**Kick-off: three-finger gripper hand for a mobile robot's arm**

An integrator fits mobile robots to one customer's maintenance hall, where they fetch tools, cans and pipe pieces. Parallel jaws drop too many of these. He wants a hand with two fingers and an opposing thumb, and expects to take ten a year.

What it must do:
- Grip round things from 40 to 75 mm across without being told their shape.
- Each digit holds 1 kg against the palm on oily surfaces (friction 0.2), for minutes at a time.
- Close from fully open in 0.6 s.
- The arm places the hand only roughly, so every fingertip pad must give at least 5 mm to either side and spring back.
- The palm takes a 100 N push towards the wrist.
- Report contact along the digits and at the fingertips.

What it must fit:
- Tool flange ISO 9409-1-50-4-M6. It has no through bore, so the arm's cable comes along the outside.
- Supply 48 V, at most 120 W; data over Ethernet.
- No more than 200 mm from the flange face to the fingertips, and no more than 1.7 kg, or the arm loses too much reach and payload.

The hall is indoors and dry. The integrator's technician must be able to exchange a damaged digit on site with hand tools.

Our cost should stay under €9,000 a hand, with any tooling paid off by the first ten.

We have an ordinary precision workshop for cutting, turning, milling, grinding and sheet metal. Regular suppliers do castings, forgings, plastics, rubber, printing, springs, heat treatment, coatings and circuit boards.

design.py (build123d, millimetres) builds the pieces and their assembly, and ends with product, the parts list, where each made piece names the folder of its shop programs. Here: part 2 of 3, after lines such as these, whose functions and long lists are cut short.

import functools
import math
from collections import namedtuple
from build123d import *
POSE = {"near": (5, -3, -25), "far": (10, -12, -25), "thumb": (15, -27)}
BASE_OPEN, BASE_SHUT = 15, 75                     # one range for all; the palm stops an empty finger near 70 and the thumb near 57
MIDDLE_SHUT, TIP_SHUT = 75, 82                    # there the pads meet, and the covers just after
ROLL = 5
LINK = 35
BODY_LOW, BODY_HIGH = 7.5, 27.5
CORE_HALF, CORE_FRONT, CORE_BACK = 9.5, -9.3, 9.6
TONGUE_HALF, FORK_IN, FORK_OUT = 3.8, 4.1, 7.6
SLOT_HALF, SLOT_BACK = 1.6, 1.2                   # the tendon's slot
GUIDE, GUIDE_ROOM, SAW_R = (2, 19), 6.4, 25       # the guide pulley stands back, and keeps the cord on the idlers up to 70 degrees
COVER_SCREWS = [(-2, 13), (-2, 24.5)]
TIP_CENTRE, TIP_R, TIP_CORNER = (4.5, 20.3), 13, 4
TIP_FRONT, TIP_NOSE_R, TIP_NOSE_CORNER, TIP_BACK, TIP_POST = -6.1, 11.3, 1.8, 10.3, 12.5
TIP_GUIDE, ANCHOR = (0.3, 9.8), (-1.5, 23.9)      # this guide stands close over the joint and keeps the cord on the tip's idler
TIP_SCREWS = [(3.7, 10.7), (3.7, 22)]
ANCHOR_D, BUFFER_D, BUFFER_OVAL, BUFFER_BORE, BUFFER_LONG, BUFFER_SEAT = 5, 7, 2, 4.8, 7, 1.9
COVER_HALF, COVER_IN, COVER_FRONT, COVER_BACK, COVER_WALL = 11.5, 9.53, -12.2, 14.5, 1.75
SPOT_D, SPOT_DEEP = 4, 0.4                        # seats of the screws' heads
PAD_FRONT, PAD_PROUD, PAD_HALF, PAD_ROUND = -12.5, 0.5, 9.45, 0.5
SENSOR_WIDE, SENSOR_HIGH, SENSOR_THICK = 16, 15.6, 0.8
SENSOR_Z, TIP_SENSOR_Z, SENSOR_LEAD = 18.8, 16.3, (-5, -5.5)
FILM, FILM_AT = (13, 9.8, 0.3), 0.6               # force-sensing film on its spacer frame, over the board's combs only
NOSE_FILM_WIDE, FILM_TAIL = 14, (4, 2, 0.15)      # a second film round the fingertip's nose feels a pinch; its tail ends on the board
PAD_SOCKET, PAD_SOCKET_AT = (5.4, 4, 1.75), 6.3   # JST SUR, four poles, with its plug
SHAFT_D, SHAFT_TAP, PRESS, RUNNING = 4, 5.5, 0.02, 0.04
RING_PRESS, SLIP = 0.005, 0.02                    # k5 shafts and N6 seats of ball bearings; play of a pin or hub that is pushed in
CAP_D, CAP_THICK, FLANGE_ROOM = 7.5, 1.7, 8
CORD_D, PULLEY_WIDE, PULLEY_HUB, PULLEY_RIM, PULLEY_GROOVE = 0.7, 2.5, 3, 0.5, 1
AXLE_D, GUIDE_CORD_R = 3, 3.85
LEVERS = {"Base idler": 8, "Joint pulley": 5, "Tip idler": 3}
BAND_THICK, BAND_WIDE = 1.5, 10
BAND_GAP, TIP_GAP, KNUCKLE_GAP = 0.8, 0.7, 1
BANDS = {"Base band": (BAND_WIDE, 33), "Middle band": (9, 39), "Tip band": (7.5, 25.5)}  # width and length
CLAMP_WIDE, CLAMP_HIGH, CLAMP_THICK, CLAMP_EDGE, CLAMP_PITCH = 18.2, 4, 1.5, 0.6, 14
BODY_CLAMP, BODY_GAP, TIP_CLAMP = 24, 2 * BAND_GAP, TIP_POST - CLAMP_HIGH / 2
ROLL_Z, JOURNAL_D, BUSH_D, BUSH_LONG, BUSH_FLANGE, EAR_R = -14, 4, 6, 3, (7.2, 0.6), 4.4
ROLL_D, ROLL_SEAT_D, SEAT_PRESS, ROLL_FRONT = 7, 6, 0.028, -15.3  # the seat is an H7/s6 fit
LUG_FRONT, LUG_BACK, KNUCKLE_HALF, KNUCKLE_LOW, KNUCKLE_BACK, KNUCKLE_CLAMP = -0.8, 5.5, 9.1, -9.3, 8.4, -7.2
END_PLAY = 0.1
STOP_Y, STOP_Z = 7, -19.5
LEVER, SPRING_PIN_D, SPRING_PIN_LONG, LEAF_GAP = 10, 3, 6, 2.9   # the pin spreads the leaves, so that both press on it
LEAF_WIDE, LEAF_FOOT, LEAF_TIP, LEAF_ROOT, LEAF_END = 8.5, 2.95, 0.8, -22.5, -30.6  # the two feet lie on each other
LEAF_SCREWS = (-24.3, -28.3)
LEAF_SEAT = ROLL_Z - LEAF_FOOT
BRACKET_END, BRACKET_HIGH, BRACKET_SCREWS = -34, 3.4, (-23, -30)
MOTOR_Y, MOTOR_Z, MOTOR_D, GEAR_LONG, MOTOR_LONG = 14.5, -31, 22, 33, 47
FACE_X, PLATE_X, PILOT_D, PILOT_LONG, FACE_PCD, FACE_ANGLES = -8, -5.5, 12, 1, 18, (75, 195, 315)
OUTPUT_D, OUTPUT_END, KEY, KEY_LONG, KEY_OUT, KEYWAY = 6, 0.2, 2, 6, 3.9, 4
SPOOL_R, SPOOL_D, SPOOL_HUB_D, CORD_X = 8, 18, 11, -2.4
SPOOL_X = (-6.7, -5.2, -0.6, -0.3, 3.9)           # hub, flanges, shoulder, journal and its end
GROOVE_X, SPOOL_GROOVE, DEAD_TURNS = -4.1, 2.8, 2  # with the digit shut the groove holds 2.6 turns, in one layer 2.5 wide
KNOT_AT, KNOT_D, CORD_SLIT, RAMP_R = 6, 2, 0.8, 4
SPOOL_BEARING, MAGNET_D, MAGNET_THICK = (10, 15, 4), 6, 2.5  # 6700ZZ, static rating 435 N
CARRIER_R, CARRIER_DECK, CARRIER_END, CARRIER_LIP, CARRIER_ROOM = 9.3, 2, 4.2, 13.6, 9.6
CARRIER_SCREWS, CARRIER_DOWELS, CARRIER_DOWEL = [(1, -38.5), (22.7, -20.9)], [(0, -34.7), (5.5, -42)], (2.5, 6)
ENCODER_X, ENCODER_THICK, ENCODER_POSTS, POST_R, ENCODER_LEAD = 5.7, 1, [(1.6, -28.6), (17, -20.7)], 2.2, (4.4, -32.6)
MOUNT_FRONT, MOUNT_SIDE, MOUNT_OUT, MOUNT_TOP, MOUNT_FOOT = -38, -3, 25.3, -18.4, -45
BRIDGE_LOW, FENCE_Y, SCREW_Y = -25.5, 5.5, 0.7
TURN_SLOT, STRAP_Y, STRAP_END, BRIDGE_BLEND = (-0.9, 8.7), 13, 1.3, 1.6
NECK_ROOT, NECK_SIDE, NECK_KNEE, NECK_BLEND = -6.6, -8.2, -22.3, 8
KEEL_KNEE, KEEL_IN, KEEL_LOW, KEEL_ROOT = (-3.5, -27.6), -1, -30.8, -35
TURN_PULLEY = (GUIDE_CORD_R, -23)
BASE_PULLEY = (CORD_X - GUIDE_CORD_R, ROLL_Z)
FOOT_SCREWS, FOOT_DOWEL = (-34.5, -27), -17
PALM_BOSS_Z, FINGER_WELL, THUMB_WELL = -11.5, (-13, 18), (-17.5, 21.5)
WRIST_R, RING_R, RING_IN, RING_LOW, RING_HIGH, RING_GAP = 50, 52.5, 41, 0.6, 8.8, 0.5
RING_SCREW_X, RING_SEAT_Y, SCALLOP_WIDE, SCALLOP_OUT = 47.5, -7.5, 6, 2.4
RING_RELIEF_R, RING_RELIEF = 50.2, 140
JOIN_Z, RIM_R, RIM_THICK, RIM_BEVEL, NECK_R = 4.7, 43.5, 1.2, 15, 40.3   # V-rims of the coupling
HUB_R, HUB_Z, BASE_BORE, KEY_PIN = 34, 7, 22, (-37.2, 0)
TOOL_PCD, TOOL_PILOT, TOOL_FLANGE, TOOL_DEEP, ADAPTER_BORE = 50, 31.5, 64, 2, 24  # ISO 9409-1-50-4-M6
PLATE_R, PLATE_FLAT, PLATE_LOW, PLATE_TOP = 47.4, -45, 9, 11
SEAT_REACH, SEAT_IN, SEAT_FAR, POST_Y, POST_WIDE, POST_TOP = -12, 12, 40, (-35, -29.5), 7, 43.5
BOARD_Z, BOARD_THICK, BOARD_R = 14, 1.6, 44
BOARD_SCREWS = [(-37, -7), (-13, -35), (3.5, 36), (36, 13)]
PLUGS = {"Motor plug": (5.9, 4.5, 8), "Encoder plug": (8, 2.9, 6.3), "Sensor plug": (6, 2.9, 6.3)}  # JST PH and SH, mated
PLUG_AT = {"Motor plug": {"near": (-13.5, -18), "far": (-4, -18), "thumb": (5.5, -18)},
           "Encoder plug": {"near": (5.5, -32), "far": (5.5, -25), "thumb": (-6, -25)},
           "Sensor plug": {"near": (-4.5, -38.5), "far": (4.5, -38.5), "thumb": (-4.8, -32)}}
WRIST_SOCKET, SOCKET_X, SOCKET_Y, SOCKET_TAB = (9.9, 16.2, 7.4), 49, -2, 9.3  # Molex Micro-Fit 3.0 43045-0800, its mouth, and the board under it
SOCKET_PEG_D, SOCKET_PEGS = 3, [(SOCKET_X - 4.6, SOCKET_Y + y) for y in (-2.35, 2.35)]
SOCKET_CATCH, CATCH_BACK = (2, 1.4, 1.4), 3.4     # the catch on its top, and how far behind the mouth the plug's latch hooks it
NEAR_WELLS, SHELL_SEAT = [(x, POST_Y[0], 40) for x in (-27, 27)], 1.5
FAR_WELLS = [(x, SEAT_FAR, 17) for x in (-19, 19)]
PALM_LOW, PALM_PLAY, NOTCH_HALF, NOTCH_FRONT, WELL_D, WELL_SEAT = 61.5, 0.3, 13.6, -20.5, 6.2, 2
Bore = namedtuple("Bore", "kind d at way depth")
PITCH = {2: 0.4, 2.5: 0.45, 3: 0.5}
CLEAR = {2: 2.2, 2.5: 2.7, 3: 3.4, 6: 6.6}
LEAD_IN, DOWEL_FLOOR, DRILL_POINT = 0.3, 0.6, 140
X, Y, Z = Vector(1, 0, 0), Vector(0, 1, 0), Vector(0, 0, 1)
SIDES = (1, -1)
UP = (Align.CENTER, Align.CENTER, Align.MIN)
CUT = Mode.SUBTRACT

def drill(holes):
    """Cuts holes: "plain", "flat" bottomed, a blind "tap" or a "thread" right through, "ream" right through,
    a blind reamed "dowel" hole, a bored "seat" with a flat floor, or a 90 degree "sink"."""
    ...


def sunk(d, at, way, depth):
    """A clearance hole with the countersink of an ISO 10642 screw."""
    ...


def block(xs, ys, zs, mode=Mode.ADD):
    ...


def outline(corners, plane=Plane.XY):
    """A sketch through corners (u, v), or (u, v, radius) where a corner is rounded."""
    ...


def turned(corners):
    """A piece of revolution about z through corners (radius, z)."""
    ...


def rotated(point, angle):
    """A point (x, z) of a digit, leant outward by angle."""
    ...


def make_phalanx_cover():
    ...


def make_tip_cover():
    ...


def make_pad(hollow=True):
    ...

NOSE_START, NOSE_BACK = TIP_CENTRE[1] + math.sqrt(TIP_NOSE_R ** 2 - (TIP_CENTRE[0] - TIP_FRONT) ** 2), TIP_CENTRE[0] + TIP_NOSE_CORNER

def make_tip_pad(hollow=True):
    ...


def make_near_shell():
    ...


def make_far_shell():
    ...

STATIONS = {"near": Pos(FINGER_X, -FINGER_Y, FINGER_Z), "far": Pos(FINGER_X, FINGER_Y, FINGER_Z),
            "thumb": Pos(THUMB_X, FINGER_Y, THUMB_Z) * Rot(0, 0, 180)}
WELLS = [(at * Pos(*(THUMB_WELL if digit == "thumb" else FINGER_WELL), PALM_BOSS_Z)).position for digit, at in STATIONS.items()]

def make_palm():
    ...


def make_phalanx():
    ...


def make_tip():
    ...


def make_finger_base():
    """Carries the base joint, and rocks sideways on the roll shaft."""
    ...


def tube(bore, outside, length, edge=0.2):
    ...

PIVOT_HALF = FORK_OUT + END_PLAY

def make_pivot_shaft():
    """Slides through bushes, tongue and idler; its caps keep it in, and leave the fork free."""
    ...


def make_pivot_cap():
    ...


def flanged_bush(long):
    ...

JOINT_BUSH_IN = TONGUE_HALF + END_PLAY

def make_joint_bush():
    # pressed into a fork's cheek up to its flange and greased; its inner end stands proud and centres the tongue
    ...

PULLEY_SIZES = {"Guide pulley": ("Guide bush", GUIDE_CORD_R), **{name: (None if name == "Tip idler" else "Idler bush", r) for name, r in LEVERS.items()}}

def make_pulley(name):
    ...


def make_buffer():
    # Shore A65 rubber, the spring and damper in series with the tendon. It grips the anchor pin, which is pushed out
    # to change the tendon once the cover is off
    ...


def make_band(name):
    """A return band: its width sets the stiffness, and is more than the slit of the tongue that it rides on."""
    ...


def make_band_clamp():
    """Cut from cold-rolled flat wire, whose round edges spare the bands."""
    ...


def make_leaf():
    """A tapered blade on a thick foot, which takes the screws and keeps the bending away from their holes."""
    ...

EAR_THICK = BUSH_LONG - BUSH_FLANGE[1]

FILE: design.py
REAR_EAR = (LUG_BACK + END_PLAY + BUSH_FLANGE[1], LUG_BACK + END_PLAY + BUSH_LONG)
FRONT_EAR = (ROLL_FRONT - END_PLAY - BUSH_LONG, ROLL_FRONT - END_PLAY - BUSH_FLANGE[1])
JOURNAL_R, SEAT_R = (JOURNAL_D - RUNNING) / 2, (ROLL_SEAT_D + SEAT_PRESS) / 2
ROLL_SHAFT = [(0, FRONT_EAR[0]), (JOURNAL_R - LEAD_IN, FRONT_EAR[0]), (JOURNAL_R, FRONT_EAR[0] + LEAD_IN), (JOURNAL_R, ROLL_FRONT), (ROLL_D / 2, ROLL_FRONT),
              (ROLL_D / 2, LUG_FRONT), (SEAT_R, LUG_FRONT), (SEAT_R, LUG_BACK - 0.2 - LEAD_IN), (SEAT_R - LEAD_IN, LUG_BACK - 0.2), (JOURNAL_R, LUG_BACK - 0.2),
              (JOURNAL_R, REAR_EAR[1] - LEAD_IN), (JOURNAL_R - LEAD_IN, REAR_EAR[1]), (0, REAR_EAR[1])]
ROLL_SLOT, ROLL_FLAT, ROLL_FLAT_FRONT = 10.1, 2.7, -12
ROLL_HOLES = [Bore("ream", AXLE_D - PRESS, (ROLL_D / 2, 0, BASE_PULLEY[0]), -X, ROLL_D)]


def make_roll_shaft():
    """The bright shaft at a digit's root, along z. The base pulley turns in its slot, which opens in a flat."""
    with BuildPart() as shaft:
        add(turned(ROLL_SHAFT))
        with BuildSketch(Plane.XZ):
            with Locations((0, BASE_PULLEY[0])):
                SlotOverall(ROLL_SLOT, 2 * SLOT_HALF, rotation=90)
        extrude(amount=ROLL_D, both=True, mode=CUT)
        block((-ROLL_D, ROLL_D), (ROLL_FLAT, ROLL_D), (ROLL_FLAT_FRONT, LUG_FRONT), CUT)
        drill(ROLL_HOLES)
    return shaft.part


ROLL_BUSH = flanged_bush(BUSH_LONG)


def make_roll_bush():
    return turned(ROLL_BUSH)


def ear(foot):
    """An ear round the roll axis, seen along it, that stands at the height foot."""
    with BuildSketch(Plane.YZ) as side:
        with Locations((0, ROLL_Z)):
            Circle(EAR_R)
            Rectangle(2 * EAR_R, ROLL_Z - foot, align=(Align.CENTER, Align.MAX))
    return side.sketch


BRACKET_TOP = MOUNT_TOP + BRACKET_HIGH
BRACKET_HOLES = [Bore("dowel", BUSH_D, (FRONT_EAR[1], 0, ROLL_Z), -X, EAR_THICK + 0.2),
                 *[hole for x in BRACKET_SCREWS for hole in sunk(2.5, (x, SCREW_Y, BRACKET_TOP), -Z, BRACKET_HIGH)]]


def make_roll_bracket():
    side = ear(MOUNT_TOP) - outline([(-EAR_R, MOUNT_TOP + 2), (-EAR_R, MOUNT_TOP), (MOUNT_SIDE, MOUNT_TOP)], Plane.YZ)
    with BuildPart() as bracket:
        extrude(Pos(BRACKET_END, 0, 0) * side, FRONT_EAR[1] - BRACKET_END, dir=X)
        block((BRACKET_END, FRONT_EAR[0]), (-EAR_R, EAR_R), (BRACKET_TOP, 0), CUT)
        drill(BRACKET_HOLES)
    return bracket.part


FACE_SCREWS = [(FACE_PCD / 2 * math.cos(math.radians(a)), FACE_PCD / 2 * math.sin(math.radians(a))) for a in FACE_ANGLES]
TURN_AXLE, TURN_AXLE_X = 10, FACE_X + 0.5
MOUNT_HOLES = [Bore("ream", PILOT_D, (PLATE_X, MOTOR_Y, MOTOR_Z), -X, PLATE_X - FACE_X),
               *[hole for y, z in FACE_SCREWS for hole in sunk(2.5, (PLATE_X, MOTOR_Y + y, MOTOR_Z + z), -X, PLATE_X - FACE_X)],
               Bore("ream", BUSH_D, (REAR_EAR[1], 0, ROLL_Z), -X, EAR_THICK),
               Bore("dowel", AXLE_D - PRESS, (REAR_EAR[1], *TURN_PULLEY), -X, REAR_EAR[1] - TURN_AXLE_X),
               *[Bore("tap", 2.5, (PLATE_X, y, z), -X, 6.5) for y, z in CARRIER_SCREWS],
               *[Bore("dowel", CARRIER_DOWEL[0] - PRESS, (PLATE_X, y, z), -X, CARRIER_DOWEL[1] / 2) for y, z in CARRIER_DOWELS],
               *[Bore("tap", 2.5, (x, SCREW_Y, MOUNT_TOP), -Z, 5.5) for x in BRACKET_SCREWS],
               *[Bore("thread", 2, (x, LEVER, LEAF_SEAT), -Z, 5.5) for x in LEAF_SCREWS],
               *[Bore("thread", 3, (x, y, PALM_BOSS_Z), -Z, 13.5) for x, y in (FINGER_WELL, THUMB_WELL)],
               *[Bore("tap", 3, (x, SCREW_Y, MOUNT_FOOT), Z, 7.5) for x in FOOT_SCREWS],
               Bore("dowel", 3.02, (FOOT_DOWEL, SCREW_Y, MOUNT_FOOT), Z, 4)]


def bridge_views():
    """The bridge from above, from the side and from its end. The turn pulley's slot is closed: a neck and a strap pull beside it, and a keel pushes under it."""
    root, end = FACE_X - 1, REAR_EAR[1]
    plan = outline([(root, STRAP_Y), (root, MOUNT_SIDE), (NECK_ROOT, MOUNT_SIDE, BRIDGE_BLEND), (NECK_ROOT, NECK_SIDE), (LUG_FRONT, NECK_SIDE), (LUG_BACK, -STOP_Y),
                    (end, -EAR_R), (end, STOP_Y), (STRAP_END, STOP_Y, BRIDGE_BLEND), (STRAP_END, STRAP_Y, 3)])
    slot = Pos(CORD_X, sum(TURN_SLOT) / 2) * SlotOverall(TURN_SLOT[1] - TURN_SLOT[0], 2 * SLOT_HALF, rotation=90)
    side = outline([(root, MOUNT_TOP), (PLATE_X, MOUNT_TOP), (LUG_FRONT, STOP_Z, NECK_BLEND), (end, STOP_Z), (end, BRIDGE_LOW), (LUG_BACK, BRIDGE_LOW),
                    (LUG_FRONT, KEEL_LOW + 1), (PLATE_X, KEEL_LOW, BRIDGE_BLEND), (PLATE_X, KEEL_ROOT), (root, KEEL_ROOT)], Plane.XZ)
    section = outline([(NECK_SIDE, MOUNT_TOP), (NECK_SIDE, NECK_KNEE), (*KEEL_KNEE, 5), (MOUNT_SIDE, KEEL_ROOT), (KEEL_IN, KEEL_ROOT),
                       (KEEL_IN, BRIDGE_LOW, BRIDGE_BLEND), (STRAP_Y, BRIDGE_LOW), (STRAP_Y, MOUNT_TOP)], Plane.YZ)
    return plan - slot, side, section


def make_motor_mount():
    """A cradle round the gearhead with its face plate, and the bridge that carries the rear roll bush and the roll stops."""
    cradle = outline([(MOUNT_SIDE, MOUNT_FOOT + 3.5), (MOUNT_SIDE + 1, MOUNT_FOOT), (17, MOUNT_FOOT), (MOUNT_OUT, -39.5), (MOUNT_OUT, MOUNT_TOP), (MOUNT_SIDE, MOUNT_TOP)], Plane.YZ.offset(MOUNT_FRONT))
    bore = Plane.YZ.offset(MOUNT_FRONT) * Pos(MOTOR_Y, MOTOR_Z) * (Circle(MOTOR_D / 2 + 0.15) + Pos(MOTOR_D / 2, 0) * Rectangle(MOTOR_D, 13))
    (plan, side, section), rear = bridge_views(), ear(STOP_Z)
    with BuildPart() as mount:
        extrude(plan, -KEEL_ROOT, dir=-Z)
        extrude(side, 15, both=True, mode=Mode.INTERSECT)
        extrude(section, 15, both=True, mode=Mode.INTERSECT)
        drill([Bore("flat", 2 * CARRIER_ROOM, (PLATE_X, MOTOR_Y, MOTOR_Z), X, 20)])
        extrude(Pos(REAR_EAR[0], 0, 0) * rear, EAR_THICK, dir=X)
        extrude(cradle, PLATE_X - MOUNT_FRONT, dir=X)
        block((LEAF_END, LEAF_ROOT), (FENCE_Y, MOUNT_OUT), (MOUNT_TOP, LEAF_SEAT))
        block((LEAF_ROOT, -9.5), (LEVER + LEAF_WIDE / 2 + 1, MOUNT_OUT), (MOUNT_TOP, PALM_BOSS_Z))
        extrude(bore, FACE_X - MOUNT_FRONT, dir=X, mode=CUT)
        drill(MOUNT_HOLES)
    return mount.part


SPOOL_BORE, GROOVE_R, SPOOL_JOURNAL = OUTPUT_D + SLIP, SPOOL_R - CORD_D / 2, SPOOL_BEARING[0] + RING_PRESS
SPOOL = [(SPOOL_BORE / 2, SPOOL_X[0]), (SPOOL_HUB_D / 2 - LEAD_IN, SPOOL_X[0]), (SPOOL_HUB_D / 2, SPOOL_X[0] + LEAD_IN), (SPOOL_HUB_D / 2, SPOOL_X[1]), (SPOOL_D / 2, SPOOL_X[1]),
         (SPOOL_D / 2, GROOVE_X), (GROOVE_R, GROOVE_X), (GROOVE_R, GROOVE_X + SPOOL_GROOVE), (SPOOL_D / 2, GROOVE_X + SPOOL_GROOVE),
         (SPOOL_D / 2, SPOOL_X[2]), (SPOOL_HUB_D / 2, SPOOL_X[2]), (SPOOL_HUB_D / 2, SPOOL_X[3]), (SPOOL_JOURNAL / 2, SPOOL_X[3]),
         (SPOOL_JOURNAL / 2, SPOOL_X[4] - LEAD_IN), (SPOOL_JOURNAL / 2 - LEAD_IN, SPOOL_X[4]), (SPOOL_BORE / 2, SPOOL_X[4])]
# The shaft fills the spool's middle, so the knot lies in a pocket under the groove. From there the cord runs through a slit beside the
# inner flange, in the sense of its winding, and rises over a round ramp into the groove without meeting an edge
SLIT_FLOOR, SLIT_X = KNOT_AT - CORD_SLIT / 2, GROOVE_X + CORD_SLIT / 2
RAMP_TOP = GROOVE_R + 0.03
RAMP_TURN = math.acos((SLIT_FLOOR - RAMP_R) / (RAMP_TOP - RAMP_R))
RAMP_START = (RAMP_TOP - RAMP_R) * math.sin(RAMP_TURN)
SPOOL_HOLES = [Bore("flat", KNOT_D, (-KNOT_AT, -SPOOL_R, SLIT_X), Y, SPOOL_R)]


def cord_slit():
    """All that lies outside the slit's floor and its ramp."""
    start, top = (-SLIT_FLOOR, RAMP_START), (-RAMP_TOP * math.cos(RAMP_TURN), RAMP_TOP * math.sin(RAMP_TURN))
    with BuildSketch(Plane.XY.offset(GROOVE_X)) as slit:
        with BuildLine():
            RadiusArc(start, top, RAMP_R)
            Polyline(top, (top[0], SPOOL_D), (-SPOOL_D, SPOOL_D), (-SPOOL_D, -SPOOL_D), (-SLIT_FLOOR, -SPOOL_D), start)
        make_face()
    return slit.sketch


def make_spool():
    slit = cord_slit()
    with BuildPart() as spool:
        add(turned(SPOOL))
        block((0, KEYWAY), (-KEY / 2, KEY / 2), (-10, 10), CUT)
        extrude(slit, CORD_SLIT, dir=Z, mode=CUT)
        drill(SPOOL_HOLES)
    return spool.part


CARRIER_UNDER = SPOOL_X[3]
CARRIER_HOLES = [Bore("seat", SPOOL_BEARING[1] - RING_PRESS, (CARRIER_UNDER, MOTOR_Y, MOTOR_Z), X, SPOOL_BEARING[2]),
                 Bore("plain", CARRIER_LIP, (CARRIER_UNDER, MOTOR_Y, MOTOR_Z), X, CARRIER_END - CARRIER_UNDER),
                 *[Bore("plain", CLEAR[2.5], (PLATE_X, y, z), X, CARRIER_DECK - PLATE_X) for y, z in CARRIER_SCREWS],
                 *[Bore("ream", CARRIER_DOWEL[0] + SLIP, (PLATE_X, y, z), X, CARRIER_DECK - PLATE_X) for y, z in CARRIER_DOWELS],
                 *[Bore("tap", 2, (ENCODER_X, y, z), -X, 4.7) for y, z in ENCODER_POSTS]]


def make_bearing_carrier():
    """A deck on two feet over the spool, with the seat of its bearing and the posts of the encoder board. Between the feet the cord leaves, and its knot is reached."""
    keel, strap, foot = KEEL_IN + 0.3, STRAP_Y + 0.4, -32.6
    deck = outline([(-2.6, -34.6, 1), (keel, foot), (keel, -26.3, 2), (strap, -26.3), (strap, MOUNT_TOP, 1.5), (MOUNT_OUT, MOUNT_TOP, 2.4), (MOUNT_OUT, -27, 3),
                    (23.4, -33), (16.5, -40), (9, -44.6, 3), (3, -44.6, 3), (-2.6, -39.5, 3)], Plane.YZ)
    cord_way = outline([(-5, foot), (3.3, foot), (7, -37.9), (MOTOR_Y, MOTOR_Z), (8.4, -26), (-5, -26)], Plane.YZ)
    knot_way = outline([(MOTOR_Y, MOTOR_Z), (8.5, -47), (29, -47), (29, -24.5)], Plane.YZ)
    ring, room = (Plane.YZ * Pos(MOTOR_Y, MOTOR_Z) * Circle(r) for r in (CARRIER_R, CARRIER_ROOM))
    with BuildPart() as carrier:
        extrude(Pos(PLATE_X, 0, 0) * deck, CARRIER_DECK - PLATE_X, dir=X)
        for way in (room, cord_way, knot_way):
            extrude(Pos(PLATE_X, 0, 0) * way, CARRIER_UNDER - PLATE_X, dir=X, mode=CUT)
        extrude(Pos(CARRIER_UNDER, 0, 0) * ring, CARRIER_END - CARRIER_UNDER, dir=X)
        with BuildSketch(Plane.YZ.offset(CARRIER_DECK)):
            with Locations(ENCODER_POSTS):
                Circle(POST_R)
        extrude(amount=ENCODER_X - CARRIER_DECK)
        drill(CARRIER_HOLES)
    return carrier.part


# ---------------------------------------------------------------- Wrist

BEVEL = math.tan(math.radians(RIM_BEVEL))


def rim_half(r):
    """Half the height of the two V-rims together, at radius r."""
    return round(RIM_THICK + (RIM_R - r) * BEVEL, 3)


def on_station(digit, x, y, z=MOUNT_FOOT):
    return (STATIONS[digit] * Pos(x, y, z)).position


FOOT_GRIP = {"near": 14, "far": 14, "thumb": 10}  # of a module's screws in its pedestal
BASE = [(BASE_BORE / 2, HUB_Z + 0.2), (HUB_R, HUB_Z + 0.2), (HUB_R, JOIN_Z + 0.5), (HUB_R + 0.5, JOIN_Z), (RIM_R, JOIN_Z), (RIM_R, JOIN_Z + RIM_THICK),
        (NECK_R, JOIN_Z + rim_half(NECK_R)), (NECK_R, PLATE_LOW), (PLATE_R, PLATE_LOW), (PLATE_R, POST_TOP), (BASE_BORE / 2, POST_TOP)]
FOOT_SEATS = {digit: [on_station(digit, x, SCREW_Y) - Z * FOOT_GRIP[digit] for x in FOOT_SCREWS] for digit in POSE}
BASE_HOLES = [Bore("dowel", 3.02, (*KEY_PIN, JOIN_Z), Z, 3.8),
              *[Bore("thread", 2.5, (x, y, JOIN_Z), Z, BOARD_Z - JOIN_Z) for x, y in BOARD_SCREWS],
              *[Bore("dowel", 3 - PRESS, tuple(on_station(digit, FOOT_DOWEL, SCREW_Y)), -Z, 5.5) for digit in POSE],
              *[hole for digit, seats in FOOT_SEATS.items() for at in seats for hole in
                (Bore("flat", 6, (at.X, at.Y, JOIN_Z), Z, at.Z - JOIN_Z), Bore("plain", CLEAR[3], tuple(at), Z, FOOT_GRIP[digit]))],
              *[Bore("thread", 2.5, at, Y, POST_Y[1] - POST_Y[0]) for at in NEAR_WELLS],
              *[Bore("tap", 2.5, at, -Y, 5.5) for at in FAR_WELLS]]


def seat_box(digit):
    """The pedestal of a digit's module: x, y and its top."""
    a, b = on_station(digit, MOUNT_FRONT, MOUNT_SIDE), on_station(digit, SEAT_REACH, SEAT_IN)
    low, high = sorted((a.Y, b.Y))
    return sorted((a.X, b.X)), (POST_Y[0], high) if digit == "near" else (low, SEAT_FAR), a.Z


def make_hand_base():
    with BuildPart() as stands:
        block((-50, 50), (PLATE_FLAT, 50), (0, PLATE_TOP))
        for xs, ys, top in map(seat_box, POSE):
            block(xs, ys, (0, top))
        for x, _, _ in NEAR_WELLS:
            block((x - POST_WIDE / 2, x + POST_WIDE / 2), POST_Y, (0, POST_TOP))
        with Locations(BOARD_SCREWS):
            Cylinder(3, BOARD_Z, align=UP)
    with BuildPart() as base:
        add(turned(BASE))
        add(stands.part, mode=Mode.INTERSECT)
        drill(BASE_HOLES)
    return base.part


PILOT_R, HUB_FIT = (TOOL_PILOT - 0.03) / 2, HUB_R - 0.08
ADAPTER = [(ADAPTER_BORE / 2, 0), (PILOT_R - 0.5, 0), (PILOT_R, 0.5), (PILOT_R, TOOL_DEEP), (TOOL_FLANGE / 2, TOOL_DEEP), (TOOL_FLANGE / 2, 0), (NECK_R, 0),
           (NECK_R, JOIN_Z - rim_half(NECK_R)), (RIM_R, JOIN_Z - RIM_THICK), (RIM_R, JOIN_Z), (HUB_FIT, JOIN_Z), (HUB_FIT, HUB_Z - 0.5), (HUB_FIT - 0.5, HUB_Z), (ADAPTER_BORE / 2, HUB_Z)]
ADAPTER_HOLES = [Bore("ream", 3 - PRESS, (*KEY_PIN, JOIN_Z), -Z, JOIN_Z), Bore("ream", 6, (TOOL_PCD / 2, 0, HUB_Z), -Z, HUB_Z - TOOL_DEEP),
                 *[hole for at in PolarLocations(TOOL_PCD / 2, 4, 45) for hole in sunk(6, (at.position.X, at.position.Y, HUB_Z), -Z, HUB_Z - TOOL_DEEP)]]


def make_arm_adapter():
    # bolts to an ISO 9409-1-50-4-M6 tool flange, and gives the wrist clamp its second rim
    with BuildPart() as adapter:
        add(turned(ADAPTER))
        drill(ADAPTER_HOLES)
    return adapter.part


GROOVE_OUT = RIM_R + 0.5
RING = [(RING_IN, RING_LOW), (RING_R - 0.3, RING_LOW), (RING_R, RING_LOW + 0.3), (RING_R, RING_HIGH - 0.3), (RING_R - 0.3, RING_HIGH), (RING_IN, RING_HIGH),
        (RING_IN, JOIN_Z + rim_half(RING_IN)), (GROOVE_OUT, JOIN_Z + rim_half(GROOVE_OUT)), (GROOVE_OUT, JOIN_Z - rim_half(GROOVE_OUT)), (RING_IN, JOIN_Z - rim_half(RING_IN))]
RING_HOLES = [Bore("plain", CLEAR[3], (side * RING_SCREW_X, RING_SEAT_Y, JOIN_Z), Y, -RING_SEAT_Y - RING_GAP) for side in SIDES]
RING_BACK_HOLES = [Bore("tap", 3, (side * RING_SCREW_X, RING_GAP, JOIN_Z), Y, 5) for side in SIDES]


def make_wrist_ring():
    """The half of the V-clamp that takes the screws' heads."""
    with BuildPart() as ring:
        add(turned(RING))
        split(bisect_by=Plane.XZ.offset(RING_GAP))
        with BuildSketch(Plane.XZ.offset(-RING_SEAT_Y)):
            with Locations([(side * (RING_SCREW_X + SCALLOP_OUT / 2), JOIN_Z) for side in SIDES]):
                SlotCenterToCenter(SCALLOP_OUT, SCALLOP_WIDE)
        extrude(amount=RING_R, mode=CUT)
        drill(RING_HOLES)
    return ring.part


def make_wrist_ring_back():
    # the tapped half; under the thumb it stands back behind the shell
    with BuildSketch() as relief:
        start = Vector(RING_RELIEF_R, 0).rotate(Axis.Z, RING_RELIEF)
        with BuildLine():
            RadiusArc((-RING_RELIEF_R, 0), start, RING_RELIEF_R)
            Polyline(start, start + Vector(0, -20).rotate(Axis.Z, RING_RELIEF), (-60, 60), (-60, 0), (-RING_RELIEF_R, 0))
        make_face()
    with BuildPart() as ring:
        add(turned(RING))
        split(bisect_by=Plane.XZ.offset(-RING_GAP), keep=Keep.BOTTOM)
        extrude(relief.sketch, RING_HIGH + 1, dir=Z, mode=CUT)
        drill(RING_BACK_HOLES)
    return ring.part

# ---------------------------------------------------------------- Bare boards

def make_board(plan, thick, holes=(), d=CLEAR[2]):
    with BuildPart() as board:
        extrude(plan, thick, dir=Z)
        drill([Bore("plain", d, (x, y, 0), Z, thick) for x, y in holes])
    return board.part


def make_pressure_board():
    return make_board(RectangleRounded(SENSOR_WIDE, SENSOR_HIGH, 0.5), SENSOR_THICK)


def on_encoder(y, z):
    """A place on the encoder board, whose origin is on the spool's axis."""
    return MOTOR_Y - y, z - MOTOR_Z


def make_encoder_board():
    corners = [(17.5, -0.5, 2), (17.5, 5.1, 1), (6.8, 5.1, 1), (-0.5, 12.9, 2), (-6, 12.9, 2), (-6, -4.8, 1.5), (11, -4.8, 2)]
    return make_board(outline(corners), ENCODER_THICK, [on_encoder(*at) for at in ENCODER_POSTS])


def make_main_board():
    """Round, with a tab under the wrist socket, less the corners where the pedestals and the posts stand."""
    (x0, _), (_, y0), _ = seat_box("near")
    (_, x1), (y1, _), _ = seat_box("thumb")
    corners = [(x0 - 1.2, y0 + 1.2, 1, -1), (x0 - 1.2, seat_box("far")[1][0] - 1.2, 1, 1), (x1 + 1.2, y1 - 1.2, -1, 1),
               (NEAR_WELLS[0][0] + POST_WIDE / 2 + 1.2, POST_Y[1] + 1.2, -1, -1)]
    with BuildSketch() as plan:
        Circle(BOARD_R)
        with Locations((SOCKET_X - 0.5, SOCKET_Y)):
            RectangleRounded(20, 2 * SOCKET_TAB, 1, align=(Align.MAX, Align.CENTER))
        with Locations([(x + 25 * i, y + 25 * j) for x, y, i, j in corners]):
            RectangleRounded(50, 50, 1.5, mode=CUT)
        with Locations(SOCKET_PEGS):
            Circle(SOCKET_PEG_D / 2, mode=CUT)
    return make_board(plan.sketch, BOARD_THICK, BOARD_SCREWS, CLEAR[2.5])


# ---------------------------------------------------------------- Bought parts

def make_screw(kind, d, length):
    """Origin under the head, or on top of a countersunk screw; the shank points down."""
    r, tip = d / 2, 0.6 * PITCH[d]
    shank = [(0, -length), (r - tip, -length), (r, tip - length)]
    if kind == "sunk":
        head, top, key = [(r, -0.62 * d), (1.12 * d, 0), (0, 0)], 0, {2.5: 1.5}[d]
    elif kind == "button":
        head, top, key = [(r, 0), (0.9 * d, 0), (0.9 * d, 0.3), (0.78 * d, 0.75), (0.5 * d, 1.15), (0, 1.15)], 1.15, 1.3
    else:
        wide, key = {2.5: (2.25, 2), 3: (2.75, 2.5)}[d]
        head, top = [(r, 0), (wide, 0), (wide, 0.9 * d), (wide - 0.1 * d, d), (0, d)], d
    with BuildPart() as screw:
        add(turned(shank + head))
        with BuildSketch(Plane.XY.offset(top)):
            RegularPolygon(key / 2, 6, major_radius=False)
        extrude(amount=-0.44 * d, mode=CUT)
    return screw.part


def make_dowel(d, length):
    return turned(tube(0, d, length, d / 10))


def make_ring(outer, size):
    """A ball bearing's outer ring with its shields, or its inner ring."""
    bore, outside, width = size
    span = outside - bore
    return turned(tube(outside - 0.62 * span, outside, width, 0.1) if outer else tube(bore, bore + 0.32 * span, width, 0.05))


def make_wrapped_bush(bore, outside, length):
    """As it sits: tight in its pulley, and running on its axle."""
    return turned(tube(bore + RUNNING * (bore == AXLE_D), outside + PRESS, length))


def make_block(size):
    with BuildPart() as part:
        Box(*size, align=UP)
    return part.part


def make_wrist_socket():
    (long, wide, high), back = SOCKET_CATCH, WRIST_SOCKET[0] / 2 - CATCH_BACK
    catch = outline([(back, WRIST_SOCKET[2]), (back + long, WRIST_SOCKET[2]), (back + 0.4, WRIST_SOCKET[2] + high), (back, WRIST_SOCKET[2] + high)], Plane.XZ)
    with BuildPart() as socket:
        Box(*WRIST_SOCKET, align=UP)
        extrude(catch, wide / 2, both=True)
    return socket.part


def make_nose_film():
    """Drawn as it is bonded round the nose of a tip, with its tail over the edge of the pressure board."""
    (wide, long, thin), face, edge = FILM_TAIL, TIP_FRONT - SENSOR_THICK, NOSE_START + 0.05
    tail = outline([(TIP_FRONT - 0.05, edge), (face, edge), (face, edge - long), (face - thin, edge - long), (face - thin, edge + thin), (TIP_FRONT - 0.05, edge + thin)], Plane.XZ)
    with BuildSketch(Plane.XZ) as side:
        with Locations(TIP_CENTRE):
            Circle(TIP_NOSE_R + FILM[2])
            Circle(TIP_NOSE_R, mode=CUT)
        with Locations((TIP_CENTRE[0], edge)):
            Rectangle(20, 20, align=(Align.MAX, Align.MIN), mode=Mode.INTERSECT)
    with BuildPart() as film:
        extrude(side.sketch, NOSE_FILM_WIDE / 2, both=True)
        extrude(tail, wide / 2, both=True)
    return film.part


def make_gearmotor():
    """The case, with its face on z = 0: planetary gearhead, and the motor behind it."""
    r, end, bore = MOTOR_D / 2, -GEAR_LONG - MOTOR_LONG, OUTPUT_D / 2 + 0.03
    with BuildPart() as case:
        add(turned([(0, end), (r - 1, end), (r, end + 1), (r, -GEAR_LONG - 0.4), (r - 0.4, -GEAR_LONG), (r, -GEAR_LONG + 0.4), (r, -0.3), (r - 0.3, 0),
                    (PILOT_D / 2 - 0.01, 0), (PILOT_D / 2 - 0.01, PILOT_LONG), (bore, PILOT_LONG), (bore, -12), (5.03, -12), (5.03, -14.1), (0, -14.1)]))
        drill([Bore("flat", 2.5, (x, y, 0), -Z, 4.5) for x, y in FACE_SCREWS])
    return case.part


KEY_X = SPOOL_X[0] + 0.4


def make_gearmotor_shaft():
    r, end = OUTPUT_D / 2, OUTPUT_END - FACE_X
    with BuildPart() as shaft:
        add(turned([(0, -14.05), (5, -14.05), (5, -12.05), (r, -12.05), (r, end - LEAD_IN), (r - LEAD_IN, end), (0, end)]))
        block((-r - 1, KEY - KEY_OUT), (-(KEY - PRESS) / 2, (KEY - PRESS) / 2), (KEY_X - FACE_X, KEY_X - FACE_X + KEY_LONG), CUT)
    return shaft.part


# ---------------------------------------------------------------- Where every copy sits, and the order it goes in

# every screw goes in with medium thread locker
SCREWS = {"Button screw": ("button", 2, 5), "Leaf screw": ("button", 2, 8), "Carrier screw": ("cap", 2.5, 12),
          "Pivot screw": ("sunk", 2.5, 6), "Face screw": ("sunk", 2.5, 6), "Bracket screw": ("sunk", 2.5, 8),
          "Small cap screw": ("cap", 2.5, 6), "Palm screw": ("cap", 3, 8), "Ring screw": ("cap", 3, 12),
          "Thumb foot screw": ("cap", 3, 16), "Finger foot screw": ("cap", 3, 20)}
DOWELS = {"Guide axle": (AXLE_D, 18), "Base axle": (AXLE_D, 6), "Turn axle": (AXLE_D, TURN_AXLE), "Anchor pin": (ANCHOR_D, 18),
          "Spring pin": (SPRING_PIN_D, SPRING_PIN_LONG), "Dowel": (3, 8), "Carrier dowel": CARRIER_DOWEL}
WORLD = Location()
places, bodies = {}, {"frame": []}
joins, joints, stops, couples, springs, drives, tools, tendons = ([] for _ in range(8))


def point(frame, *at):
    return [round(v, 3) for v in (frame * Pos(*at)).position]


def heading(frame, way):
    return [round(v, 5) for v in (frame * Pos(way)).position - frame.position]


def along(at, way, x_dir=None):
    return Plane(at, x_dir=x_dir, z_dir=way).location


def copy(piece, place, body):
    places.setdefault(piece, []).append(place)
    name = f"{piece}-{len(places[piece])}"
    if body:
        bodies.setdefault(body, []).append(name)
    return name


def hinge(name, on, frame, at, axis, **more):
    joints.append({"name": name, "type": "hinge", "on": on, "moves": name, "at": point(frame, *at), "axis": heading(frame, axis), **more})


class Steps:
    """The steps of one group, in the coordinates of frame."""

    def __init__(self, frame, body):
        self.frame, self.body, self.steps = frame, body, []

    def move(self, names, way=None, travel=30, path=None):
        step = {"put": names}
        if path:
            step["path"] = [heading(self.frame, leg) for leg in path]
        elif way:
            step |= {"from": heading(self.frame, way), "travel": travel}
        self.steps.append(step)

    def put(self, piece, place=WORLD, way=None, travel=30, body=True, join=None):
        name = copy(piece, self.frame * place, self.body if body is True else body)
        self.move([name], way, travel)
        if join:
            joins.append([name, *join])
        return name

    def screws(self, piece, spots, out):
        names = [copy(piece, self.frame * along(at, out), self.body) for at in spots]
        self.move(names, out, SCREWS[piece][2] + 2)

    def group(self, name, other, way=None, travel=30, path=None):
        self.steps.append({"group": name, "steps": other.steps})
        self.move(["@" + name], way, travel, path)

    def pulley(self, name, piece, at, axis, way, travel=20):
        place, aside, (bush, _) = along(Vector(at) - axis * PULLEY_HUB / 2, axis), Steps(self.frame, name), PULLEY_SIZES[piece]
        wheel = aside.put(piece, place)
        if bush:
            aside.put(bush, place, axis, 5, join=(wheel, "press"))
            self.group(name, aside, way, travel)
        else:
            self.move([wheel], way, travel)
        hinge(name, self.body, self.frame, at, axis)


def frames(digit):
    """The frame of each phalanx of a digit, in its pose."""
    out, frame = [], STATIONS[digit]
    for angle in POSE[digit]:
        out.append(frame * Rot(0, angle, 0))
        frame = out[-1] * Pos(0, 0, LINK)
    return out


def link_names(digit):
    return [f"{digit} {link}" for link in (("base", "middle", "tip") if len(POSE[digit]) == 3 else ("base", "tip"))]


def limits(digit):
    """Each joint's angle when open and when shut, outward positive."""
    return [(BASE_OPEN, -BASE_SHUT), *[(0, -MIDDLE_SHUT)] * (len(POSE[digit]) - 2), (0, -TIP_SHUT)]


def idlers(joint_count):
    base, middle, tip = LEVERS
    return [base, *[middle] * (joint_count - 2), tip]


def tendon_wheels(angles):
    """What the tendon passes in a digit's plane: link, centre, and radius (negative where it passes in front).
    In a joint that is bent far it lifts off the idler."""
    wheels, at, lean = [(-1, BASE_PULLEY, GUIDE_CORD_R)], (0, 0), 0
    shifted = lambda local: tuple(a + b for a, b in zip(at, rotated(local, lean)))
    for k, (angle, piece) in enumerate(zip(angles, idlers(len(angles)))):
        lean += angle
        idler, guide = (k - 1, at, -LEVERS[piece]), (k, shifted(TIP_GUIDE if k == len(angles) - 1 else GUIDE), GUIDE_CORD_R)
        (*_, before), (*_, after) = spans([wheels[-1], idler, guide])
        wheels += [idler, guide] if math.remainder(after - before, math.tau) > 0 else [guide]
        anchor, at = shifted(ANCHOR), shifted((0, LINK))
    return [*wheels, (len(angles) - 1, anchor, 0)]


def spans(wheels):
    """The straight runs between wheels: start, end, and the angle from the vertical."""
    runs = []
    for (_, a, r), (_, b, s) in zip(wheels, wheels[1:]):
        lean = math.atan2(b[0] - a[0], b[1] - a[1]) + math.asin((s - r) / math.dist(a, b))
        side = (math.cos(lean), -math.sin(lean))
        runs.append(([c + r * n for c, n in zip(a, side)], [c + s * n for c, n in zip(b, side)], lean))
    return runs


def tendon_length(wheels):
    runs = spans(wheels)
    leans = [0, *(lean for _, _, lean in runs)]
    return sum(math.dist(a, b) for a, b, _ in runs) + sum(r * math.remainder(before - after, math.tau) for (_, _, r), before, after in zip(wheels, leans, leans[1:]))


def spool_travel(digit):
    """Degrees of the spool from the pose to the shut digit."""
    shut = tendon_wheels([angle for _, angle in limits(digit)])
    return round(math.degrees((tendon_length(tendon_wheels(POSE[digit])) - tendon_length(shut)) / SPOOL_R))


def tendon(digit):
    """From the knot through the spool's slit and the dead turns, which leave the knot a quarter of the pull, to the noose."""
    station, links = STATIONS[digit], [*link_names(digit), f"{digit} roll"]
    at = lambda body, spot, way: [body, point(station, *spot), heading(station, Vector(way))]
    reach = math.dist(TURN_PULLEY, (MOTOR_Y, MOTOR_Z))
    leaves = math.atan2(MOTOR_Y - TURN_PULLEY[0], TURN_PULLEY[1] - MOTOR_Z) - math.asin((SPOOL_R - GUIDE_CORD_R) / reach)

    def round_x(body, centre, r, angle, x=CORD_X):
        return at(body, (x, centre[0] + r * math.cos(angle), centre[1] + r * math.sin(angle)), (0, math.sin(angle), -math.cos(angle)))

    def wound(body, angle):
        return round_x(body, (MOTOR_Y, MOTOR_Z), SPOOL_R + 0.05, angle, SLIT_X - (angle + RAMP_TURN) / math.tau * CORD_D)

    last = leaves - math.pi - DEAD_TURNS * math.tau
    turns = [-RAMP_TURN + (last + RAMP_TURN) * k / 13 for k in range(14)]
    way = [at(f"{digit} spool", (SLIT_X, MOTOR_Y + KNOT_AT, MOTOR_Z + z), -Z) for z in (0, -RAMP_START)]
    way += [*(wound(f"{digit} spool", a) for a in turns[:-4]), *(wound("frame", a) for a in turns[-4:])]
    way += [round_x("frame", TURN_PULLEY, GUIDE_CORD_R, a) for a in (leaves - math.pi, -math.pi)]
    wheels = tendon_wheels(POSE[digit])
    way.append(at(links[-1], (CORD_X, 0, ROLL_Z), Z))
    for k, (start, end, lean) in enumerate(spans(wheels)):
        run = (math.sin(lean), 0, math.cos(lean))
        if k == len(wheels) - 2:                  # the noose closes under the anchor pin
            end = [c - (ANCHOR_D + CORD_D) / 2 * n for c, n in zip(end, run[::2])]
        way += [at(links[wheels[k + i][0]], (x, 0, z), run) for i, (x, z) in enumerate((start, end))]
    return {"d": CORD_D, "finish": "light grey plastic", "through": way}


def build_phalanx(frame, name, tip):
    """A core with its bushes, guide pulley, pressure board and pad; gives the steps, the core and the pad."""
    steps = Steps(frame, name)
    core = steps.put("Tip" if tip else "Phalanx")
    for side in SIDES:
        steps.put("Joint bush", along((0, side * JOINT_BUSH_IN, 0), Y * side), Y * side, 5, join=(core, "press"))
    x, z = TIP_GUIDE if tip else GUIDE
    steps.pulley(f"{name} guide", "Guide pulley", (x, 0, z), Y, -X)
    steps.put("Guide axle", along((x, -DOWELS["Guide axle"][1] / 2, z), Y), Y, 20)  # the cover shuts it in
    face, middle = (TIP_FRONT, TIP_SENSOR_Z) if tip else (CORE_FRONT, SENSOR_Z)
    board, sensor = along((face - SENSOR_THICK, 0, middle), X, Y), Steps(frame, name)
    plate = sensor.put("Pressure board", board, join=(core, "glue"))
    if tip:
        buffers = [steps.put("Buffer", along((ANCHOR[0], side * BUFFER_SEAT, ANCHOR[1]), Y * side, -Z), Y * side, 10, join=(core, "glue")) for side in SIDES]
        pin = steps.put("Anchor pin", along((ANCHOR[0], -DOWELS["Anchor pin"][1] / 2, ANCHOR[1]), Y), Y, 20)
        joins.extend([buffer, pin, "press"] for buffer in buffers)
    else:
        sensor.put("Pad socket", board * Pos(0, PAD_SOCKET_AT, SENSOR_THICK), X, 5, join=(plate, "solder"))
    sensor.put("Force film", board * Pos(0, FILM_AT, -FILM[2]), -X, 5, join=(plate, "glue"))
    steps.group(f"{name} sensor", sensor, -X, 10)
    if tip:
        steps.put("Nose film", WORLD, (Z - X).normalized(), 10, join=(core, "glue"))
    pad = steps.put("Tip pad" if tip else "Pad", WORLD, Z if tip else -X, 30, join=(core, "glue"))
    return steps, core, pad


def build_digit(digit):
    """The finger base with its roll shaft, the phalanges one on the other, the return bands and the covers."""
    station, roll, names = STATIONS[digit], f"{digit} roll", link_names(digit)
    steps = Steps(station, roll)
    base = below = steps.put("Finger base")
    shaft = steps.put("Roll shaft", along((0, 0, ROLL_Z), X, Y), -X, 12, join=(base, "press"))
    steps.pulley(f"{digit} base pulley", "Guide pulley", (BASE_PULLEY[0], 0, ROLL_Z), Y, -Z, 10)
    steps.put("Base axle", along((BASE_PULLEY[0], -DOWELS["Base axle"][1] / 2, ROLL_Z), Y), Y, 10, join=(shaft, "press"))
    pin = steps.put("Spring pin", along((LUG_BACK - 0.1, LEVER, ROLL_Z), -X), -X, 12, join=(base, "press"))
    lower, joint, clamps = roll, (0, 0, 0), [(station, roll, KNUCKLE_BACK, KNUCKLE_GAP, KNUCKLE_CLAMP)]
    for name, frame, angle, (open_at, shut_at), idler in zip(names, frames(digit), POSE[digit], limits(digit), idlers(len(names))):
        tip = name == names[-1]
        steps.pulley(f"{name} idler", idler, joint, Y, Z)
        link, core, pad = build_phalanx(frame, name, tip)
        steps.frame = frame
        steps.group(name, link, Z, 20)
        steps.put("Pivot shaft", along((0, -PIVOT_HALF, 0), Y), Y, 20)
        for side in SIDES:
            steps.put("Pivot cap", along((0, side * PIVOT_HALF, 0), Y * side), Y * side, 5)
            steps.screws("Pivot screw", [(0, side * (PIVOT_HALF + CAP_THICK), 0)], Y * side)
        hinge(name, lower, frame, (0, 0, 0), -Y, range=[angle - open_at, angle - shut_at])
        stops.append({"joint": name, "at": angle - open_at, "between": [core, below]})
        clamps.append((frame, name, TIP_BACK, TIP_GAP, TIP_CLAMP) if tip else (frame, name, CORE_BACK, BODY_GAP, BODY_CLAMP))
        steps.body, lower, joint, below = name, name, (0, 0, LINK), core
    for kind, (upper, on, back, _, high), (under, by, below, gap, low) in zip(["Tip band", *["Middle band"] * (len(names) - 2), "Base band"], clamps[::-1], clamps[-2::-1]):
        a, b = Vector(point(under, below - gap + BAND_GAP / 2, 0, low)), Vector(point(upper, back - BAND_GAP / 2, 0, high))
        run = (b - a).normalized()
        out = Vector(heading(station, Y)).cross(run)
        steps.frame = WORLD
        sunk_in = BAND_THICK / 2 - 0.45 * (kind == "Tip band")
        band = steps.put(kind, along((a + b) / 2 - out * sunk_in, out, run), out, 10, body=None)
        springs.append({"copy": band, "from": [by, list(a)], "to": [on, list(b)]})
    for steps.frame, steps.body, back, _, z in clamps[::-1]:
        steps.put("Band clamp", along((back, 0, z), X, Z), X, 10)
        steps.screws("Button screw", [(back + CLAMP_THICK, side * CLAMP_PITCH / 2, z) for side in SIDES], X)
    for steps.body, steps.frame in zip(names, frames(digit)):
        tip = steps.body == names[-1]
        steps.put("Tip cover" if tip else "Phalanx cover", WORLD, X, 30)
        for side in SIDES:
            steps.screws("Button screw", [(x, side * (COVER_HALF - SPOT_DEEP), z) for x, z in (TIP_SCREWS if tip else COVER_SCREWS)], Y * side)
    tools.append({"on": pad, "at": point(frame, TIP_CENTRE[0] - TIP_R - PAD_PROUD, 0, TIP_CENTRE[1]), "payload_kg": 1})
    return steps, base, pin


def build_module(digit):
    """The mount with gearmotor, spool, bearing carrier and encoder; then the digit between its leaves."""
    station, spool_body, roll = STATIONS[digit], f"{digit} spool", f"{digit} roll"
    steps, axis = Steps(station, "frame"), along((0, MOTOR_Y, MOTOR_Z), X, Y)
    mount = steps.put("Motor mount")
    steps.put("Roll bush", along((REAR_EAR[1], 0, ROLL_Z), -X), -X, 5, join=(mount, "press"))
    steps.pulley(f"{digit} turn pulley", "Guide pulley", (CORD_X, *TURN_PULLEY), X, Z, 10)
    steps.put("Turn axle", along((TURN_AXLE_X, *TURN_PULLEY), X), X, 20, join=(mount, "press"))
    for y, z in CARRIER_DOWELS:
        steps.put("Carrier dowel", along((PLATE_X - CARRIER_DOWEL[1] / 2, y, z), X), X, 10, join=(mount, "press"))
    unit = Steps(station, spool_body)
    case, output = (copy(piece, station * axis * Pos(0, 0, FACE_X), body) for piece, body in (("Gearmotor", "frame"), ("Gearmotor shaft", spool_body)))
    unit.move([case, output])
    unit.put("Key", axis * Pos(KEY / 2 - KEY_OUT, 0, KEY_X), -Y, 5, join=(output, "press"))
    steps.group(f"{digit} gearmotor", unit, -X, 45)
    steps.screws("Face screw", [(PLATE_X, MOTOR_Y + y, MOTOR_Z + z) for y, z in FACE_SCREWS], X)
    winch = Steps(station, spool_body)             # the bearing holds the spool along its axis; the keyed shaft floats in it
    carrier = winch.put("Bearing carrier", body="frame")
    outer, inner = (copy(f"Spool bearing {ring}", station * axis * Pos(0, 0, CARRIER_UNDER), body) for ring, body in (("outer", "frame"), ("inner", spool_body)))
    winch.move([outer, inner], -X, 10)
    spool = winch.put("Spool", axis * Rot(0, 0, 180), -X, 10, join=(inner, "press"))
    joins.append([outer, carrier, "press"])
    winch.put("Magnet", axis * Pos(0, 0, SPOOL_X[4] - MAGNET_THICK), X, 10, join=(spool, "glue"))
    steps.group(f"{digit} winch", winch, X, 20)
    steps.screws("Carrier screw", [(CARRIER_DECK, y, z) for y, z in CARRIER_SCREWS], X)
    steps.put("Encoder board", along((ENCODER_X + ENCODER_THICK, MOTOR_Y, MOTOR_Z), -X, -Y), X, 10)
    steps.screws("Button screw", [(ENCODER_X + ENCODER_THICK, y, z) for y, z in ENCODER_POSTS], X)
    finger, base, pin = build_digit(digit)
    steps.group(digit, finger, path=[-X * (BUSH_LONG + 0.3), Z * 30])
    bracket = Steps(station, "frame")
    bracket.put("Roll bush", along((FRONT_EAR[0], 0, ROLL_Z), X), X, 5, join=(bracket.put("Roll bracket"), "press"))
    steps.group(f"{digit} bracket", bracket, -X, 25)
    steps.screws("Bracket screw", [(x, SCREW_Y, BRACKET_TOP) for x in BRACKET_SCREWS], Z)
    leaves = [steps.put("Leaf", Pos(0, LEVER, LEAF_SEAT), -X, 40), steps.put("Leaf", along((0, LEVER, ROLL_Z + LEAF_FOOT), -Z, X), -X, 30)]
    steps.screws("Leaf screw", [(x, LEVER, ROLL_Z + LEAF_FOOT) for x in LEAF_SCREWS], Z)

    hinge(roll, "frame", station, (0, 0, ROLL_Z), X, range=[-ROLL, ROLL], holds_by=[leaves[0], pin])
    stops.extend({"joint": roll, "at": side * ROLL, "between": [base, mount]} for side in SIDES)
    springs.extend({"copy": leaf, "from": ["frame", point(station, LEAF_ROOT, LEVER, z)], "to": [roll, point(station, LEAF_TIP - 1, LEVER, z)]}
                   for leaf, z in zip(leaves, (ROLL_Z - LEAF_GAP / 2, ROLL_Z + LEAF_GAP / 2)))
    travel = spool_travel(digit)
    ratios = [(angle - shut) / travel for angle, (_, shut) in zip(POSE[digit], limits(digit))]
    slack = min((open_at - angle) / ratio for angle, (open_at, _), ratio in zip(POSE[digit], limits(digit), ratios))
    hinge(spool_body, "frame", station, (0, MOTOR_Y, MOTOR_Z), X, range=[-math.floor(slack), travel])
    drives.append({"joint": spool_body, "by": [case, output], "rated": 3.3, "peak": 3.8, "speed": 435})
    couples.extend({"follows": name, "drive": spool_body, "ratio": round(ratio, 5), "cable": True}
                   for name, ratio in zip(link_names(digit), ratios))
    tendons.append(tendon(digit))
    return steps


def build_hand():
    steps = Steps(WORLD, "frame")
    base = steps.put("Hand base")
    for digit in POSE:
        steps.put("Dowel", Pos(on_station(digit, FOOT_DOWEL, SCREW_Y, MOUNT_FOOT - 5.5)), Z, 10, join=(base, "press"))
    board = Steps(WORLD, "frame")
    plate = board.put("Main board", Pos(0, 0, BOARD_Z))
    board.put("Wrist socket", Pos(SOCKET_X - WRIST_SOCKET[0] / 2, SOCKET_Y, BOARD_Z + BOARD_THICK), Z, 5, join=(plate, "solder"))
    for plug, spots in PLUG_AT.items():
        for x, y in spots.values():
            board.put(plug, Pos(x, y, BOARD_Z + BOARD_THICK), Z, 5, join=(plate, "solder"))
    steps.group("electronics", board, Z, 45)
    steps.screws("Small cap screw", [(x, y, BOARD_Z + BOARD_THICK) for x, y in BOARD_SCREWS], Z)
    modules = {digit: build_module(digit) for digit in POSE}
    for digit, path in (("far", [Z * 60]), ("thumb", [Z * 3, -Y * 16, Z * 150]), ("near", [Z * 170])):
        steps.group(f"{digit} module", modules[digit], path=path)
        steps.screws("Thumb foot screw" if digit == "thumb" else "Finger foot screw", FOOT_SEATS[digit], -Z)
    for half, wells, way in (("Far shell", FAR_WELLS, Y), ("Near shell", NEAR_WELLS, -Y)):
        steps.put(half, WORLD, way, 80)
        steps.screws("Small cap screw", [Vector(at) + way * SHELL_SEAT for at in wells], way)
    steps.put("Palm", WORLD, Z, 140)
    steps.screws("Palm screw", [at + Z * WELL_SEAT for at in WELLS], Z)
    adapter = Steps(WORLD, "frame")
    flange = adapter.put("Arm adapter")
    adapter.put("Dowel", Pos(*KEY_PIN, JOIN_Z - 4.5), Z, 10, join=(flange, "press"))
    steps.group("adapter", adapter, -Z, 10)
    for half, way in (("Wrist ring back", Y), ("Wrist ring", -Y)):
        ring = steps.put(half, WORLD, way, 60)
        joins.extend([ring, rim, "clamp"] for rim in (base, flange))
    steps.screws("Ring screw", [(side * RING_SCREW_X, RING_SEAT_Y, JOIN_Z) for side in SIDES], -Y)
    return steps.steps


# ---------------------------------------------------------------- Wiring

def plugged(plug, digit, approach):
    """The last points of a lead: level at approach, then down into its plug."""
    x, y = PLUG_AT[plug][digit]
    top = BOARD_Z + BOARD_THICK + PLUGS[plug][2]
    way = Vector(x - approach[0], y - approach[1]).normalized()
    return [["frame", list(approach)], ["frame", list(Vector(x, y, top + BEND) - way * BEND), list(way)], ["frame", [x, y, top], [0, 0, -1]]]


BEND = 5.5
LANE, LOOP_R = -(FORK_OUT + COVER_IN) / 2, 6.2    # beside a fork, and round the back of its cap
ROUTES = {
    "Motor plug": {"near": [(-42.6, -13, 38), (-36, -17, 30.5), (-28, -18, 29.2)],
                   "far": [(-42.6, 38.5, 38), (-36, 35, 29), (-16, 34, 25), (-4, 29, 22.5), (-2.5, 12, 22), (-4, -3, 25.5)],
                   "thumb": [(50.5, 13, 30), (44, 12.5, 22.5), (30, 7, 22), (14, 2, 22), (8, -4, 25.5)]},
    "Encoder plug": {"near": [(54.6, -21.3, 39.5), (54.4, -20, 31.5), (50.5, -18, 27), (42, -13, 26.5), (32, -8, 26), (14, -9, 26), (10.5, -18, 27)],
                     "far": [(54.6, 26, 42.3), (54, 20.5, 37), (52, 18.5, 29), (47, 17.5, 24), (39, 15, 22), (18, 8.5, 21.8), (4, -3, 24), (1, -13, 27)],
                     "thumb": [(-47.8, 26, 33.8), (-46, 31, 32.2), (-41.5, 34, 28.5), (-35, 34.5, 25), (-16, 32, 23.5), (-1, 28, 22.5), (0, 12, 22), (-6, -2, 24), (-8.8, -12, 27)]},
    "Sensor plug": {"near": [(41, -35.6, 54.5), (33, -35, 53), (26, -36, 50.5), (17, -36, 38), (11, -36.5, 28.5)],
                    "far": [(47, 17, 47), (46, 20, 34), (44.5, 18.5, 26), (36, 11, 22), (18, 4.5, 22), (11, -8, 25), (10.8, -27, 27.5)],
                    "thumb": [(-38, 35, 34), (-30, 36.5, 26), (-14, 36, 24), (2, 29, 22.5), (2, 12, 22), (1, -8, 26), (-0.3, -22, 27.5)]},
}


def wiring():
    # A lead crosses each joint beside the fork and behind the cap, clear of the tendon and of the faces that close.
    # It is cut to lie on the cap when the joint is shut, and stands off it in a loop when open.
    cables = []
    for digit, station in STATIONS.items():
        at = lambda body, frame, spot, way=None: [body, point(frame, *spot), *([heading(frame, Vector(way).normalized())] if way else [])]

        def lead(d, finish, start, plug):
            *route, approach = ROUTES[plug][digit]
            cables.append({"d": d, "finish": finish, "through": [*start, *(["frame", list(p)] for p in route), *plugged(plug, digit, approach)]})

        lead(1.5, "red plastic", [at("frame", station, (FACE_X - GEAR_LONG - MOTOR_LONG, MOTOR_Y, MOTOR_Z), -X)], "Motor plug")
        lead(1.3, "grey plastic", [at("frame", station, (ENCODER_X, *ENCODER_LEAD))], "Encoder plug")
        names, links = link_names(digit), frames(digit)
        for k, (name, frame) in enumerate(zip(names, links)):
            face, middle = (TIP_FRONT, TIP_SENSOR_Z) if k == len(names) - 1 else (CORE_FRONT, SENSOR_Z)
            y, z = SENSOR_LEAD
            start = [at(name, frame, spot, way) for spot, way in (
                ((face + 0.4, y, middle + z), (0.2, -0.8, -0.7)), ((face + 1, -8.2, BODY_LOW), (0.5, -0.3, -0.8)), ((face + 4, LANE, LOOP_R - 0.3), X),
                ((0.5, LANE, LOOP_R), X), ((LOOP_R, LANE, 0.5), -Z))]
            if k:
                edge, over, plug = CORE_FRONT + 0.9, BODY_HIGH + 0.7, SENSOR_Z + PAD_SOCKET_AT + PAD_SOCKET[1] / 2
                end = [at(names[k - 1], links[k - 1], spot, way) for spot, way in (
                    ((0, LANE, over + 0.3), -X), ((edge + 2.8, LANE, over), -X), ((edge, LANE + 2.8, over), Y), ((edge, -1.5, plug), (0, 1, -1)))]
                cables.append({"d": 0.8, "finish": "black plastic", "through": [*start, *end]})
            else:
                start += [at(f"{digit} roll", station, (4, -10.4, -5)), at("frame", station, (-3, -9.5, -18))]
                lead(0.8, "black plastic", start, "Sensor plug")
    return cables


BLUE, DARK_BLUE, BLACK = "#1468c8 anodised", "#1c4a94 anodised", "black anodised"
SHOW = [{"move": {f"{digit} spool": round(share * spool_travel(digit)) for digit, share in shares.items()}, "seconds": seconds} for shares, seconds in (
    ({"far": 0.32, "thumb": 0.25, "near": 0.31}, 1.2), ({"far": 0, "thumb": 0, "near": 0}, 0.8),
    ({"far": 0.58, "near": 0.57}, 1.2), ({"far": 0, "near": 0}, 1), ({"thumb": 0.61}, 1), ({"thumb": 0}, 0.8))]

if __name__ == "__main__":
    order = build_hand()

    made = {
        # name: function, material, finish
        "Phalanx": (make_phalanx, "aluminium 7075-T6", BLACK),
        "Tip": (make_tip, "aluminium 7075-T6", BLACK),
        "Finger base": (make_finger_base, "aluminium 7075-T6", BLACK),
        "Phalanx cover": (make_phalanx_cover, "aluminium 6061-T6", BLUE),
        "Tip cover": (make_tip_cover, "aluminium 6061-T6", BLUE),
        "Pad": (make_pad, "rubber NBR", "black rubber"),
        "Tip pad": (make_tip_pad, "rubber NBR", "black rubber"),
        "Pressure board": (make_pressure_board, "FR4", "green plastic"),
        "Pivot shaft": (make_pivot_shaft, "stainless steel 420", "stainless steel"),
        "Pivot cap": (make_pivot_cap, "stainless steel 303", "stainless steel"),
        "Joint bush": (make_joint_bush, "phosphor bronze", "bronze"),
        **{name: (functools.partial(make_pulley, name), *(("free-cutting steel 11SMnPb30", "blackened steel") if bush else ("phosphor bronze", "bronze")))
           for name, (bush, _) in PULLEY_SIZES.items()},
        "Buffer": (make_buffer, "rubber NR", "black rubber"),
        **{name: (functools.partial(make_band, name), "rubber NR", "black rubber") for name in BANDS},
        "Band clamp": (make_band_clamp, "stainless steel 304", "stainless steel"),
        "Roll shaft": (make_roll_shaft, "stainless steel 420", "stainless steel"),
        "Roll bush": (make_roll_bush, "phosphor bronze", "bronze"),
        "Roll bracket": (make_roll_bracket, "aluminium 7075-T6", BLACK),
        "Leaf": (make_leaf, "stainless steel 420", "blackened steel"),
        "Motor mount": (make_motor_mount, "aluminium 7075-T6", BLACK),
        "Spool": (make_spool, "aluminium 7075-T6", BLACK),
        "Bearing carrier": (make_bearing_carrier, "aluminium 7075-T6", BLACK),
        "Encoder board": (make_encoder_board, "FR4", "green plastic"),
        "Main board": (make_main_board, "FR4", "green plastic"),
        "Hand base": (make_hand_base, "aluminium 6061-T6", BLACK),
        "Arm adapter": (make_arm_adapter, "aluminium 6061-T6", BLACK),
        "Wrist ring": (make_wrist_ring, "aluminium 6061-T6", DARK_BLUE),
        "Wrist ring back": (make_wrist_ring_back, "aluminium 6061-T6", DARK_BLUE),
        "Near shell": (make_near_shell, "PA12", "white paint"),
        "Far shell": (make_far_shell, "PA12", "white paint"),
        "Palm": (make_palm, "PA12", "black paint"),
    }
    shape = {name: make() for name, (make, _, _) in made.items()}
    shape |= {name: make_screw(*size) for name, size in SCREWS.items()}
    shape |= {name: make_dowel(*size) for name, size in DOWELS.items()}
